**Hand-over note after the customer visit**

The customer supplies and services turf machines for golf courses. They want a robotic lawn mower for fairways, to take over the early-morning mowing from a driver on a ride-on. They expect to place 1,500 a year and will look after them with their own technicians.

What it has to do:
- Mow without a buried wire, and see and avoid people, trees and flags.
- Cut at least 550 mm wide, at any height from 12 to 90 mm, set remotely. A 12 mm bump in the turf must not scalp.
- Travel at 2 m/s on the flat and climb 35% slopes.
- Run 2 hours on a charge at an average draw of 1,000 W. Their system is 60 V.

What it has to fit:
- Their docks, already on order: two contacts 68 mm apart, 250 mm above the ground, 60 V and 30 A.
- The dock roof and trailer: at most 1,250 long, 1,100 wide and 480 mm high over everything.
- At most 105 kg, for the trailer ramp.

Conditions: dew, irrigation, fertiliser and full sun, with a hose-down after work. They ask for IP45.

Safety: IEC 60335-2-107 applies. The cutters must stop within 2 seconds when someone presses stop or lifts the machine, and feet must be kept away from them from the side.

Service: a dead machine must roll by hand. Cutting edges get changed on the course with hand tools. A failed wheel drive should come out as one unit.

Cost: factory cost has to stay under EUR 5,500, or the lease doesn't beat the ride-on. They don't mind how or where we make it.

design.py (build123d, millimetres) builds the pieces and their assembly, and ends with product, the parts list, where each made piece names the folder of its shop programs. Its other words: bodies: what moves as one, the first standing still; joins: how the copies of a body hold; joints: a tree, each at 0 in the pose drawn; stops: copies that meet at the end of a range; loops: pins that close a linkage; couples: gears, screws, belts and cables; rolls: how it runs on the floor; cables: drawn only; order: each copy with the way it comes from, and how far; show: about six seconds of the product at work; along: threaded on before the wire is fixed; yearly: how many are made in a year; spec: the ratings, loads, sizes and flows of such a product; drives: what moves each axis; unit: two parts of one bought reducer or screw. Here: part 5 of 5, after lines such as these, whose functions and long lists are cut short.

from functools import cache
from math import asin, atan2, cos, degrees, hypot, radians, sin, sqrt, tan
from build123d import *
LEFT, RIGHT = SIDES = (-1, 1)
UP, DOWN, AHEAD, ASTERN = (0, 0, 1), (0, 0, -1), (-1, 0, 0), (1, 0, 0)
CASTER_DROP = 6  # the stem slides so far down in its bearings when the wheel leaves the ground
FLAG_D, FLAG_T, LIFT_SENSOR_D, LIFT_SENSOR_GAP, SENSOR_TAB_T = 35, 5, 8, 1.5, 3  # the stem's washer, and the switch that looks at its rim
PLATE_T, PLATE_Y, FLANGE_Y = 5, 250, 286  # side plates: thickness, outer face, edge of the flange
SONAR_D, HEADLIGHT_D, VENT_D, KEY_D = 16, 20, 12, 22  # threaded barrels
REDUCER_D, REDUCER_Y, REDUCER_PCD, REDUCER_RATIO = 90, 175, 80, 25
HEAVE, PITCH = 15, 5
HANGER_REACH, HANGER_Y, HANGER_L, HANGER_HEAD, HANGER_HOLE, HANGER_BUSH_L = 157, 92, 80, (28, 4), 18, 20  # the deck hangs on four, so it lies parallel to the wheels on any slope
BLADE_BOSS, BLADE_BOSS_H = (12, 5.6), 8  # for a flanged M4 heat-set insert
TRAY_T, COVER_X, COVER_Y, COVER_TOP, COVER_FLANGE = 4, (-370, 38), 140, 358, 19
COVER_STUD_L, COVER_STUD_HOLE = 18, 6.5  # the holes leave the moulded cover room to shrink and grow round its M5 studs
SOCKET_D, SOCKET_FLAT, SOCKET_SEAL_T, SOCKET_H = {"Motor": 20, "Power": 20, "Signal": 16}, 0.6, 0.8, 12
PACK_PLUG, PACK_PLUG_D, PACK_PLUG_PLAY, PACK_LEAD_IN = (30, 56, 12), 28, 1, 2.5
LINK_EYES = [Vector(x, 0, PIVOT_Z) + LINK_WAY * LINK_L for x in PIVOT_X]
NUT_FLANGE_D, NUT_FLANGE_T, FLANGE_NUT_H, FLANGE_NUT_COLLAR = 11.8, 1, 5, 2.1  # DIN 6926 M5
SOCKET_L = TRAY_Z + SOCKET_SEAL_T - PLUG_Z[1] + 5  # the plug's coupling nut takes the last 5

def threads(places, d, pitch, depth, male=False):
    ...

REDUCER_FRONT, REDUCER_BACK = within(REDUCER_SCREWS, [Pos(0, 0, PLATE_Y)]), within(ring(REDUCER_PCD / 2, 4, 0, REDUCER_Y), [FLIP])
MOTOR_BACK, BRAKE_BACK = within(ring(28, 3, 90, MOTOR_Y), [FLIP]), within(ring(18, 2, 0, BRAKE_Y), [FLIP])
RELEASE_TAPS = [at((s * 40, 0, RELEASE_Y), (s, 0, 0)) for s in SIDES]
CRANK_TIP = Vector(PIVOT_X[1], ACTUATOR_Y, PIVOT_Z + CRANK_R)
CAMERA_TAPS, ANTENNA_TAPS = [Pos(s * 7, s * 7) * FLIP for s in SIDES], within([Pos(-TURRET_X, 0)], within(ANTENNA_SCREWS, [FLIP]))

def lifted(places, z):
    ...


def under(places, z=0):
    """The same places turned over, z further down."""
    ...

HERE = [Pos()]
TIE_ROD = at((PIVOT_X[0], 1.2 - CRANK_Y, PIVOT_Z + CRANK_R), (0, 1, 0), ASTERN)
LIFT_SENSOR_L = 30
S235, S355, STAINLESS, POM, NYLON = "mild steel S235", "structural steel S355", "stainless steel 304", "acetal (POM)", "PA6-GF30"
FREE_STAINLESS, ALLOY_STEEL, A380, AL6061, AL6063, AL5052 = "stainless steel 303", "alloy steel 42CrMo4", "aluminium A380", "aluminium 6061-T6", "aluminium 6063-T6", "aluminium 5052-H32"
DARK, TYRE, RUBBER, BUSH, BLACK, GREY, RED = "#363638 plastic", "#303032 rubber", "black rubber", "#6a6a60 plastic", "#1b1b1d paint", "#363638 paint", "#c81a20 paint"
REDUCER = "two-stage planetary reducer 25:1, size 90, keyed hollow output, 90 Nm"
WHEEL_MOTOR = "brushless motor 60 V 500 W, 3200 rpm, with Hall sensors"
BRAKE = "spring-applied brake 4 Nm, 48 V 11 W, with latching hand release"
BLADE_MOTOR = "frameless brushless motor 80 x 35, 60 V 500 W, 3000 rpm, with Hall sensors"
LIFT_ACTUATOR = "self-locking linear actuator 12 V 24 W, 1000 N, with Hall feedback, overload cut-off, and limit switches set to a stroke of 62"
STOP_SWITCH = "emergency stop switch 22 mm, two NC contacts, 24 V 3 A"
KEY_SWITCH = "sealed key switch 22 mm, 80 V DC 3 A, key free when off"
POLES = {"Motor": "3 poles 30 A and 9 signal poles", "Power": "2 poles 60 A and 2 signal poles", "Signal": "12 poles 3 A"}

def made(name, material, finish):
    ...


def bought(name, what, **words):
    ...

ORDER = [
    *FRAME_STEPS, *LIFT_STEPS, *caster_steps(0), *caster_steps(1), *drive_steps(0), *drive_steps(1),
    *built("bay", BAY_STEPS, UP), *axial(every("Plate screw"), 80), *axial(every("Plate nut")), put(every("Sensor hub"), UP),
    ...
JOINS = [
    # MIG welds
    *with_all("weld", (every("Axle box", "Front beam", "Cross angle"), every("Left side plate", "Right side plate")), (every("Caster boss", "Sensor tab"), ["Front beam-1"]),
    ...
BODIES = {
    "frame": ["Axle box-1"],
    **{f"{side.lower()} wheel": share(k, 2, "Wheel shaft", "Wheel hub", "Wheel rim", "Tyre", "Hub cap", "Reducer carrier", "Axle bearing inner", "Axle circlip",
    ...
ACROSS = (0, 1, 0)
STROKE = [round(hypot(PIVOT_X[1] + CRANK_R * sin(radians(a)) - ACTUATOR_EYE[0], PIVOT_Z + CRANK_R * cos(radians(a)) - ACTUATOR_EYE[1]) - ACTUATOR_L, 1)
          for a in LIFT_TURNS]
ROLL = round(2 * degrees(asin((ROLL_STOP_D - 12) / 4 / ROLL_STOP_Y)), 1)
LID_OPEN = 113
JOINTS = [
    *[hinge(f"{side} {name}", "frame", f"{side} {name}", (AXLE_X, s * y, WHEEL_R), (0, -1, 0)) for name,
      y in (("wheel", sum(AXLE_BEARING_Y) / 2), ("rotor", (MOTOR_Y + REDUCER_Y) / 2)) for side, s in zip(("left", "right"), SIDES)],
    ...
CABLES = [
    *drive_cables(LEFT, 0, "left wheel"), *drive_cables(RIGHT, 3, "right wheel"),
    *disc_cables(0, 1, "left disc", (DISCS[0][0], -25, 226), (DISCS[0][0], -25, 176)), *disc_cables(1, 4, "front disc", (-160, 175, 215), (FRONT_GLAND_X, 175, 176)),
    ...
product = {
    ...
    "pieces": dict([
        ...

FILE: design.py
        bought("Tube cap", "ribbed end plug for tube 25 x 1.5", finish="#c81a20 plastic", material="LDPE", grams=2),
        bought("Guard washer", "ISO7089 M6", finish="blackened steel"),
        bought("Guard screw", "ISO7380 M6x16", finish="blackened steel"),
        bought("Guard nut", "ISO7040 M6"),
        bought("Guard end screw", "ISO7380 M5x14", finish="blackened steel"),
        bought("Guard end nut", "ISO7040 M5"),
        bought("Fender screw", "ISO7380 M5x8"),
        bought("Arm screw", "TAPPING 4.8x22"),
        bought("Wheel brush", "nylon strip brush 108 x 16", finish=RUBBER, material="PA6", grams=9),
        bought("Brush screw", "TAPPING 3.5x13"),
        # Wheel drives
        made("Axle housing", A380, "aluminium"),
        made("Wheel shaft", "steel C45", "zinc steel"),
        made("Axle spacer", S235, "zinc steel"),
        made("Wheel hub", AL6061, "aluminium"),
        bought("Axle bearing inner", "BEARING 6205-2RS", finish="steel", material="bearing steel 100Cr6", grams=40),
        bought("Axle bearing outer", "BEARING 6205-2RS", finish="steel", material="bearing steel 100Cr6", grams=88),
        bought("Axle seal", "shaft lip seal 32 x 52 x 7", finish=RUBBER, material="rubber NBR", grams=14),
        bought("Axle circlip", "circlip DIN 471 25 x 1.2", finish="blackened steel", material="spring steel", grams=2, flexible=True),
        bought("Pilot ring", "ORING 55x2.5"),
        bought("Reducer key", "parallel key DIN 6885 A 6 x 6 x 22", finish="steel", material="steel C45", grams=6),
        bought("Hub key", "parallel key DIN 6885 A 8 x 7 x 28", finish="steel", material="steel C45", grams=12),
        bought("Hub washer", "shaft end washer 8.4 x 32 x 5", finish="stainless steel", material=STAINLESS, grams=29),
        bought("Hub screw", "ISO4762 M8x20"),
        bought("Reducer case", REDUCER, finish="aluminium", material="steel C45", grams=1050,
               threads=threads(REDUCER_FRONT, 6, 1, 12) + threads(REDUCER_BACK, 5, 0.8, 12)),
        bought("Reducer carrier", REDUCER, finish="steel", material="steel C45", grams=600),
        bought("Reducer sun", REDUCER, finish="steel", material="steel C45", grams=70),
        bought("Wheel motor stator", WHEEL_MOTOR, finish=BLACK, material=AL6061, grams=1150, threads=threads(MOTOR_BACK, 4, 0.7, 10)),
        bought("Wheel motor rotor", WHEEL_MOTOR, finish="steel", material="steel C45", grams=480),
        bought("Wheel brake", BRAKE, finish="zinc steel", material=S235, grams=560, threads=threads(BRAKE_BACK, 3, 0.5, 8) + threads(RELEASE_TAPS, 6, 1, 10)),
        bought("Brake disc", BRAKE, finish="brown plastic", material="bakelite", grams=25),
        bought("Brake release", "hand release lever M6 with knob, for the brake", finish="#c81a20 plastic", material=STAINLESS, grams=16, threads=threads(HERE, 6, 1, 8, True)),
        bought("Wheel encoder", "magnetic encoder 5 V, 4096 counts", finish="black plastic", material="PBT-GF30", grams=25),
        bought("Encoder magnet", "MAGNET 6x2.5"),
        bought("Drive screw", "ISO4762 M5x12"),
        bought("Reducer screw", "ISO4762 M6x16"),
        bought("Motor screw", "ISO4762 M5x16"),
        bought("Brake screw", "ISO4762 M4x35"),
        bought("Encoder screw", "ISO4762 M3x20"),
        made("Wheel rim", NYLON, DARK),
        made("Tyre", "rubber NR", TYRE),
        made("Hub cap", NYLON, DARK),
        bought("Wheel sleeve", "flanged compression limiter 8.4 x 12 x 7", finish="blackened steel", material=S235, grams=5),
        bought("Wheel bolt", "ISO4762 M8x20", finish="blackened steel"),
        # Casters
        made("Fork crown", S235, GREY),
        made("Fork cheek", S235, GREY),
        made("Caster band", S235, GREY),
        made("Caster stem", S355, GREY),
        made("Caster spacer", S235, "zinc steel"),
        made("Caster axle", FREE_STAINLESS, "stainless steel"),
        bought("Swivel bearing inner", "BEARING 6004-2RS", finish="steel", material="bearing steel 100Cr6", grams=22),
        bought("Swivel bearing outer", "BEARING 6004-2RS", finish="steel", material="bearing steel 100Cr6", grams=47),
        bought("Stem washer", "heavy washer 13 x 35 x 5", finish="zinc steel", material="steel C45", grams=32),
        bought("Stem nut", "ISO7040 M12"),
        bought("Lift sensor", "inductive proximity switch M8 x 1, 12 V, range 3 mm, IP67", finish="stainless steel", material=STAINLESS, grams=12,
               threads=threads(HERE, LIFT_SENSOR_D, 1, LIFT_SENSOR_L, True)),
        bought("Lift sensor nut", "ISO4035 M8x1"),
        made("Caster half", NYLON, DARK),
        made("Caster tread", "rubber NR", TYRE),
        bought("Caster bearing inner", "BEARING 6001-2RS", finish="steel", material="bearing steel 100Cr6", grams=7),
        bought("Caster bearing outer", "BEARING 6001-2RS", finish="steel", material="bearing steel 100Cr6", grams=14),
        bought("Caster screw", "TAPPING 4.8x16"),
        bought("Caster axle screw", "ISO7380 M6x20", finish="blackened steel"),
        # Lift
        bought("Shaft bush", "flanged polymer bush 20 x 23 x 30", finish=BUSH, material=POM, grams=5),
        made("Cross shaft", S355, "zinc steel"),
        made("Crank", S235, "zinc steel"),
        made("Lift link", A380, BLACK),
        made("Tie rod", S235, "zinc steel"),
        bought("Shaft cap", "ribbed end plug for tube 20 x 3", finish="black plastic", material="LDPE", grams=1),
        bought("Crank pin", "coiled spring pin ISO 8748 6 x 32", finish="blackened steel", material="spring steel", grams=5),
        bought("Link pin", "coiled spring pin ISO 8748 6 x 32", finish="blackened steel", material="spring steel", grams=5),
        bought("Link bush", "polymer bush 12 x 14 x 12", finish=BUSH, material=POM, grams=1),
        bought("Tie bush", "flanged polymer bush 12 x 14 x 6", finish=BUSH, material=POM, grams=1),
        bought("Link screw", "shoulder screw 12 x 12.5, thread M8 x 8 with locking patch", finish="blackened steel", material=ALLOY_STEEL, grams=25,
               threads=threads(HERE, 8, 1.25, 8, True)),
        bought("Tie screw", "shoulder screw 12 x 7, thread M8 x 12 with locking patch", finish="blackened steel", material=ALLOY_STEEL, grams=21,
               threads=threads(HERE, 8, 1.25, 12, True)),
        bought("Actuator screw", "shoulder screw 12 x 12.5, thread M8 x 15 with locking patch", finish="blackened steel", material=ALLOY_STEEL, grams=27,
               threads=threads(HERE, 8, 1.25, 15, True)),
        bought("Actuator nut", "ISO7040 M8"),
        bought("Actuator case", LIFT_ACTUATOR, finish="aluminium", material=AL6061, grams=760),
        bought("Actuator rod", LIFT_ACTUATOR, finish="stainless steel", material=STAINLESS, grams=170),
        made("Carrier bar", S235, BLACK),
        made("Carrier tube", S235, BLACK),
        # Float and deck
        made("Yoke tube", S235, BLACK),
        made("Yoke end", S235, BLACK),
        bought("Yoke screw", "shoulder screw 12 x 10, thread M8 x 8 with locking patch", finish="blackened steel", material=ALLOY_STEEL, grams=22,
               threads=threads(HERE, 8, 1.25, 8, True)),
        bought("Yoke bush", "flanged polymer bush 12 x 14 x 6", finish=BUSH, material=POM, grams=1),
        made("Deck plate", S355, BLACK),
        made("Deck lug", S235, BLACK),
        made("Deck rib", S355, BLACK),
        made("Deck spar", S355, BLACK),
        made("Roller fork", S235, BLACK),
        made("Deck shell", "PP-GF30", "#232325 plastic"),
        made("Deck roller", "PA6", DARK),
        bought("Hanger", "levelling foot M8 x 80 with a fixed steel plate 28 x 4", finish="stainless steel", material=STAINLESS, grams=48,
               threads=threads(HERE, 8, 1.25, HANGER_L, True)),
        bought("Hanger bush", "weld-on threaded spacer M8, 16 x 20", finish=BLACK, material=S235, grams=24, threads=threads(HERE, 8, 1.25, HANGER_BUSH_L)),
        bought("Hanger nut", "ISO4032 M8"),
        bought("Roll pin", "grooved clevis pin 12 x 45", finish="stainless steel", material=STAINLESS, grams=45),
        bought("Roller pin", "grooved clevis pin 12 x 86", finish="stainless steel", material=STAINLESS, grams=80),
        bought("Twin pin", "grooved clevis pin 12 x 156", finish="stainless steel", material=STAINLESS, grams=143),
        bought("Pin clip", "DIN6799 9"),
        bought("Shell screw", "ISO7380 M5x14"),
        bought("Shell nut", "ISO7040 M5"),
        # Spindles
        made("Spindle housing", A380, BLACK),
        made("Spindle cap", A380, BLACK),
        made("Spindle shaft", FREE_STAINLESS, "stainless steel"),
        made("Blade hub", AL6061, "aluminium"),
        made("Cutting disc", NYLON, "black plastic"),
        made("Blade", "stainless steel 420", "stainless steel"),
        bought("Blade motor stator", BLADE_MOTOR, finish="copper", material="electrical steel M270-35A", grams=820),
        bought("Blade motor rotor", BLADE_MOTOR, finish="steel", material="steel C45", grams=380),
        bought("Spindle bearing inner", "BEARING 6002-2RS", finish="steel", material="bearing steel 100Cr6", grams=10),
        bought("Spindle bearing outer", "BEARING 6002-2RS", finish="steel", material="bearing steel 100Cr6", grams=20),
        bought("Spindle seal", "shaft lip seal 15 x 26 x 7", finish=RUBBER, material="rubber NBR", grams=4),
        bought("Wave washer", "bearing preload wave washer 26.5 x 31.5 x 0.3, 3 high when free, 60 N", finish="blackened steel", material="spring steel", grams=0.6, flexible=True),
        bought("Cap ring", "ORING 80x1.5"),
        bought("Spindle gland", "GLAND M12"),
        bought("Cap screw", "ISO4762 M4x12"),
        bought("Spindle screw", "ISO4762 M6x20"),
        bought("Spindle nut", "ISO7040 M6"),
        bought("Hub pin", "coiled spring pin ISO 8748 4 x 40", finish="stainless steel", material="stainless spring steel 301", grams=3),
        bought("Disc screw", "ISO7380 M5x12"),
        bought("Blade insert", "flanged heat-set insert M4 x 9, knurl 6.3, for a 5.6 hole", finish="brass", material="brass C360", grams=1.2,
               threads=threads(lifted(HERE, 1), 4, 0.7, BLADE_BOSS_H + 1)),
        bought("Blade screw", "shoulder screw 6 x 1.2, thread M4 x 6 with locking patch", finish="stainless steel", material=STAINLESS, grams=2.5,
               threads=threads(HERE, 4, 0.7, 6, True)),
        # Electronics bay
        made("Electronics plate", AL5052, "aluminium"),
        made("Electronics cover", "PC-ABS V0", "#55585c plastic"),
        made("Bay gasket", "foam", RUBBER),
        made("Inverter board", "FR4", "green plastic"),
        made("Power board", "FR4", "green plastic"),
        made("Controller board", "FR4", "green plastic"),
        bought("Standoff", "blind self-clinching standoff M3 x 8", finish="stainless steel", material=STAINLESS, grams=0.6,
               threads=threads(lifted(HERE, 8), 3, 0.5, 4.5)),
        bought("Board screw", "ISO4762 M3x5"),
        bought("Module stud", "self-clinching stud M3 x 12", finish="stainless steel", material=STAINLESS, grams=0.7,
               threads=threads(lifted(HERE, 12), 3, 0.5, 12 - TRAY_T, male=True)),
        bought("Module nut", "ISO10511 M3"),
        bought("Cover stud", f"self-clinching stud M5 x {COVER_STUD_L}", finish="stainless steel", material=STAINLESS, grams=2.8,
               threads=threads(lifted(HERE, COVER_STUD_L), 5, 0.8, COVER_STUD_L - TRAY_T, male=True)),
        bought("Cover nut", "flange lock nut DIN 6926 M5", finish="zinc steel", material="cold-heading steel C10C", grams=2.2,
               threads=threads(lifted(HERE, FLANGE_NUT_H), 5, 0.8, FLANGE_NUT_H)),
        bought("Plate screw", "ISO4762 M5x14"),
        bought("Plate nut", "ISO7040 M5"),
        *[bought(f"{kind} socket", f"keyed bulkhead socket M{d} x 1 with pigtail, IP67, {POLES[kind]}", finish="black plastic", material="PBT-GF30 V0", grams=d,
                 threads=threads(HERE, d, 1, SOCKET_L, True)) for kind, d in SOCKET_D.items()],
        *[bought(f"{kind} plug", f"keyed cable plug with coupling nut M{d} x 1, IP67, {POLES[kind]}", finish="black plastic", material="PBT-GF30 V0", grams=d,
                 threads=threads(HERE, d, 1, 5)) for kind, d in SOCKET_D.items()],
        bought("Socket seal", "flat sealing washer 20 x 27 x 1", finish=RUBBER, material="rubber EPDM", grams=0.3),
        bought("Socket nut", "plastic panel nut M20 x 1", finish="black plastic", material="PA6", grams=1, threads=threads(under(HERE), SOCKET_D["Motor"], 1, 4)),
        bought("Signal seal", "flat sealing washer 16 x 23 x 1", finish=RUBBER, material="rubber EPDM", grams=0.3),
        bought("Signal nut", "plastic panel nut M16 x 1", finish="black plastic", material="PA6", grams=1, threads=threads(under(HERE), SOCKET_D["Signal"], 1, 4)),
        bought("Thermal pad", "soft thermal gap pad 24 x 56 x 5", finish="#7aa0c8 plastic", material="silicone", grams=16),
        bought("Vision computer", "vision computer module 12 V 15 W", finish="aluminium", material=AL6061, grams=260),
        bought("RTK receiver", "RTK receiver with 4G, Wi-Fi and Bluetooth modem 12 V 3 W", finish="aluminium", material=AL6061, grams=70),
        bought("Contactor", "DC contactor 72 V 100 A, coil 12 V 3 W", finish="black plastic", material="PBT-GF30 V0", grams=150),
        bought("Antenna socket", "sealed coaxial bulkhead socket M12 x 1 with angled plug", finish="nickel", material="brass C360", grams=16,
               threads=threads(HERE, VENT_D, 1, 9, True)),
        bought("Cover seal", "flat sealing washer 12 x 17 x 1", finish=RUBBER, material="rubber EPDM", grams=0.2),
        bought("Breather", "membrane vent M12 x 1", finish="black plastic", material="PA6", grams=2, threads=threads(HERE, VENT_D, 1, 9, True)),
        bought("Sensor hub", "sealed CAN I/O box 12 V, 14 ports, with 5 V and 3.3 V sensor supplies, lamp outputs and CAN terminator", finish="black plastic", material="PBT-GF30", grams=80),
        bought("Front hub screw", "TAPPING 3.5x9.5"),
        bought("Rear hub screw", "ISO4762 M4x12"),
        bought("Rear hub nut", "ISO10511 M4"),
        # Body
        made("Front body", "PP", DARK),
        made("Rear housing", "PP", DARK),
        made("Hood", "ASA", "#f4f4f4 plastic"),
        made("Battery lid", "ASA", DARK),
        made("Turret", "PC", DARK),
        made("Control panel", "ASA", "#202022 plastic"),
        made("Camera pod", "ASA", DARK),
        made("Amber lens", "PC", "#ffa412 plastic"),
        made("Left sensor block", "ASA", DARK),
        made("Right sensor block", "ASA", DARK),
        made("Camera window", "acrylic", "clear"),
        made("Camera bracket", AL5052, "aluminium"),
        made("Charge contact", "copper", "nickel"),
        made("Pack clamp", AL6063, "aluminium"),
        made("Lid gasket", "foam", RUBBER),
        bought("Body screw", "TAPPING 4.8x16"),
        bought("Nose spacer", "spacer 5.3 x 10 x 25", finish="black plastic", material="PA6", grams=2),
        bought("Nose screw", "TAPPING 4.8x38"),
        bought("Hood grommet", "rubber grommet for a 10 mm hole and an 8 mm ball stud", finish=RUBBER, material="rubber EPDM", grams=1),
        bought("Hood stud", "ball stud 8 with tapping thread 4.8 x 9", finish="zinc steel", material=S235, grams=5, threads=threads(under(HERE), 4.8, -1.6, 9, True)),
        bought("Hood screw", "ISO7380 M5x16", finish="blackened steel"),
        bought("Housing insert", "INSERT M5x10"),
        bought("Turret screw", "TAPPING 3.5x13"),
        bought("Antenna screw", "ISO4762 M4x8"),
        bought("Panel screw", "TAPPING 3.5x13"),
        bought("Camera screw", "ISO4762 M2.5x10"),
        bought("Pod screw", "TAPPING 3.5x13"),
        bought("Amber screw", "TAPPING 2.9x9.5"),
        bought("Block screw", "TAPPING 4.8x16"),
        bought("Clamp screw", "ISO7380 M5x12"),
        bought("Antenna", "multi-band GNSS antenna 5 V", finish="white plastic", material="ASA", grams=130, threads=threads(ANTENNA_TAPS, 4, 0.7, 7)),
        bought("Keypad", "self-adhesive membrane keypad with display and beeper 3.3 V", finish="#141416 plastic", material="PC", grams=25),
        bought("Stop switch", STOP_SWITCH, finish="black plastic", material="PA6", grams=25, threads=threads(HERE, 22, 1, 14, True)),
        bought("Stop button", STOP_SWITCH, finish="#e8141c plastic", material="PA6", grams=8),
        bought("Key switch", KEY_SWITCH, finish="black plastic", material="PA6", grams=30, threads=threads(HERE, KEY_D, 1, 12, True)),
        bought("Key", KEY_SWITCH, finish="nickel", material="brass C360", grams=7),
        bought("Panel nut", "plastic panel nut M22 x 1", finish="black plastic", material="PA6", grams=2, threads=threads(under(HERE), 22, 1, 5)),
        bought("Rain sensor", "rain sensor 5 V", finish="#b4b4b6 plastic", material="PA6", grams=5, threads=threads(HERE, VENT_D, 1, 14, True)),
        bought("Camera", "sealed camera module 5 V 1 W, IP67", finish="black plastic", material=AL6061, grams=22, threads=threads(CAMERA_TAPS, 2.5, 0.45, 6)),
        bought("Amber lamp", "potted amber LED strip 12 V 1.5 W, IP67", finish="#ffa412 plastic", material="PC", grams=3),
        bought("Sonar", "ultrasonic sensor 12 V", finish=DARK, material="PBT-GF30", grams=14, threads=threads(HERE, SONAR_D, 1, 14, True)),
        bought("Range finder", "time-of-flight sensor 12 V", finish="black plastic", material="PC", grams=10, threads=threads(HERE, SONAR_D, 1, 14, True)),
        bought("Headlight", "LED headlight 12 V 3 W", finish="chrome", material=AL6061, grams=16, threads=threads(HERE, HEADLIGHT_D, 1, 14, True)),
        bought("Vent nut", "plastic panel nut M12 x 1", finish="black plastic", material="PA6", grams=1, threads=threads(under(HERE), VENT_D, 1, 4)),
        bought("Sensor nut", "plastic panel nut M16 x 1", finish="black plastic", material="PA6", grams=1, threads=threads(under(HERE), SONAR_D, 1, 4)),
        bought("Headlight nut", "plastic panel nut M20 x 1", finish="black plastic", material="PA6", grams=1, threads=threads(under(HERE), HEADLIGHT_D, 1, 4)),
        bought("Contact screw", "ISO10642 M4x18"),
        bought("Contact sleeve", "flanged brass spacer 4.3 x 8 x 3, tinned", finish="nickel", material="brass C360", grams=2),
        bought("Contact washer", "conical spring washer DIN 6796 M4", finish="stainless steel", material="stainless spring steel 301", grams=0.4),
        bought("Charge terminal", "angled ring terminal M4 for 6 mm2", finish="nickel", material="copper", grams=2),
        bought("Terminal nut", "ISO10511 M4"),
        bought("Battery plug", "sealed blind-mate battery connector 80 V 60 A with floating contacts and 2 signal poles", finish="black plastic", material="PBT-GF30 V0",
               grams=50, threads=threads(HERE, PACK_PLUG_D, 1, 14, True)),
        bought("Battery plug seal", "flat seal 30 x 56 x 1 for the battery connector", finish=RUBBER, material="rubber EPDM", grams=1),
        bought("Battery plug nut", "plastic panel nut M28 x 1", finish="black plastic", material="PA6", grams=3, threads=threads(under(HERE), PACK_PLUG_D, 1, 5)),
        bought("Battery pack", "lithium-ion battery pack 60 V 20 Ah with protection board, fuse and thermistor", finish="#2a2a2c plastic",
               material="PC-ABS V0", grams=7450),
        bought("Clamp pad", "self-adhesive foam pad 80 x 28 x 3", finish=RUBBER, material="foam", grams=1),
        bought("Lid pin", "pin 4 x 12, knurled at one end", finish="stainless steel", material=STAINLESS, grams=1),
        bought("Lid striker", "TAPPING 4.8x16"),
        bought("Lid magnet", "MAGNET 12x6"),
    ]),
    "bodies": BODIES,
    "joins": JOINS,
    "joints": JOINTS,
    "loops": [{"between": ["actuator rod", "rear links"], "at": list(CRANK_TIP), "axis": ACROSS},
              {"between": ["tie rod", "front links"], "at": list((TIE_ROD * Pos(0, 0, PLATE_T / 2)).position), "axis": ACROSS},
              {"between": ["carrier", "front links"], "at": list(LINK_EYES[0]), "axis": ACROSS}],
    "couples": [{"follows": f"{side} rotor", "drive": f"{side} wheel", "ratio": REDUCER_RATIO, "between": [f"Reducer sun-{k}", f"Reducer carrier-{k}"],
                 "unit": True} for k, side in ((1, "left"), (2, "right"))],
    "stops": [{"joint": "float.slide", "at": 0, "between": ["Hanger-1", "Carrier tube-1"]},
              {"joint": "float.slide", "at": HEAVE, "between": ["Yoke screw-1", "Carrier bar-1"]},
              {"joint": "float.turn", "at": -PITCH, "between": ["Hanger-1", "Carrier tube-1"]},
              {"joint": "float.turn", "at": PITCH, "between": ["Hanger-3", "Carrier tube-2"]},
              *[stop for k, side in ((1, "left"), (2, "right")) for stop in (
                  {"joint": f"{side} drop", "at": 0, "between": [f"Caster stem-{k}", f"Swivel bearing inner-{2 * k - 1}"]},
                  {"joint": f"{side} drop", "at": -CASTER_DROP, "between": [f"Stem washer-{k}", f"Swivel bearing inner-{2 * k}"]})],
              *[{"joint": "deck roll", "at": s * ROLL, "between": ["Roll pin-2", "Yoke tube-1"]} for s in SIDES],
              {"joint": "lid", "at": 0, "between": ["Battery lid-1", "Rear housing-1"]},
              {"joint": "lid", "at": LID_OPEN, "between": ["Battery lid-1", "Hood-1"]}],
    # The lift's brake is the actuator's self-locking screw
    "drives": [*[{"joint": f"{side} wheel", "by": [f"Wheel motor stator-{k}", f"Wheel motor rotor-{k}"], "rated": 35, "peak": 90, "speed": 768, "brake": True}
                 for k, side in ((1, "left"), (2, "right"))],
               *[{"joint": f"disc {k}", "by": [f"Blade motor stator-{k}", f"Blade motor rotor-{k}"], "rated": 1.6, "peak": 4, "speed": 18000}
                 for k in (1, 2, 3)],
               {"joint": "lift", "by": ["Actuator case-1", "Actuator rod-1"], "rated": 1000, "peak": 1000, "speed": 7, "brake": True}],
    "rolls": {"along": AHEAD, "wheels": [["left wheel", "Tyre-1"], ["right wheel", "Tyre-2"], ["left caster", "Caster tread-1"],
                                         ["right caster", "Caster tread-2"]]},
    "cables": CABLES,
    "order": ORDER,
    "show": [{"move": {"lift": STROKE[1]}, "seconds": 1}, {"move": {"lift": STROKE[0] * 0.8, "disc 1": 720, "disc 2": -720, "disc 3": 720}, "seconds": 1.5},
             {"move": {"roll": 700, "disc 1": 2880, "disc 2": -2880, "disc 3": 2880, "float.slide": 8, "deck roll": 2}, "seconds": 2.5, "steady": True},
             {"move": {"lift": 0, "float.slide": 0, "deck roll": 0, "left swivel": 40, "right swivel": 40, "lid": 70}, "seconds": 1.2},
             {"move": {"left swivel": 0, "right swivel": 0, "lid": 0}, "seconds": 1}],
    "spec": {"size": [1107, 996, 426], "grams": 96600, "volts": 60, "watts": 1000, "ip": 45, "run_hours": 2},
}
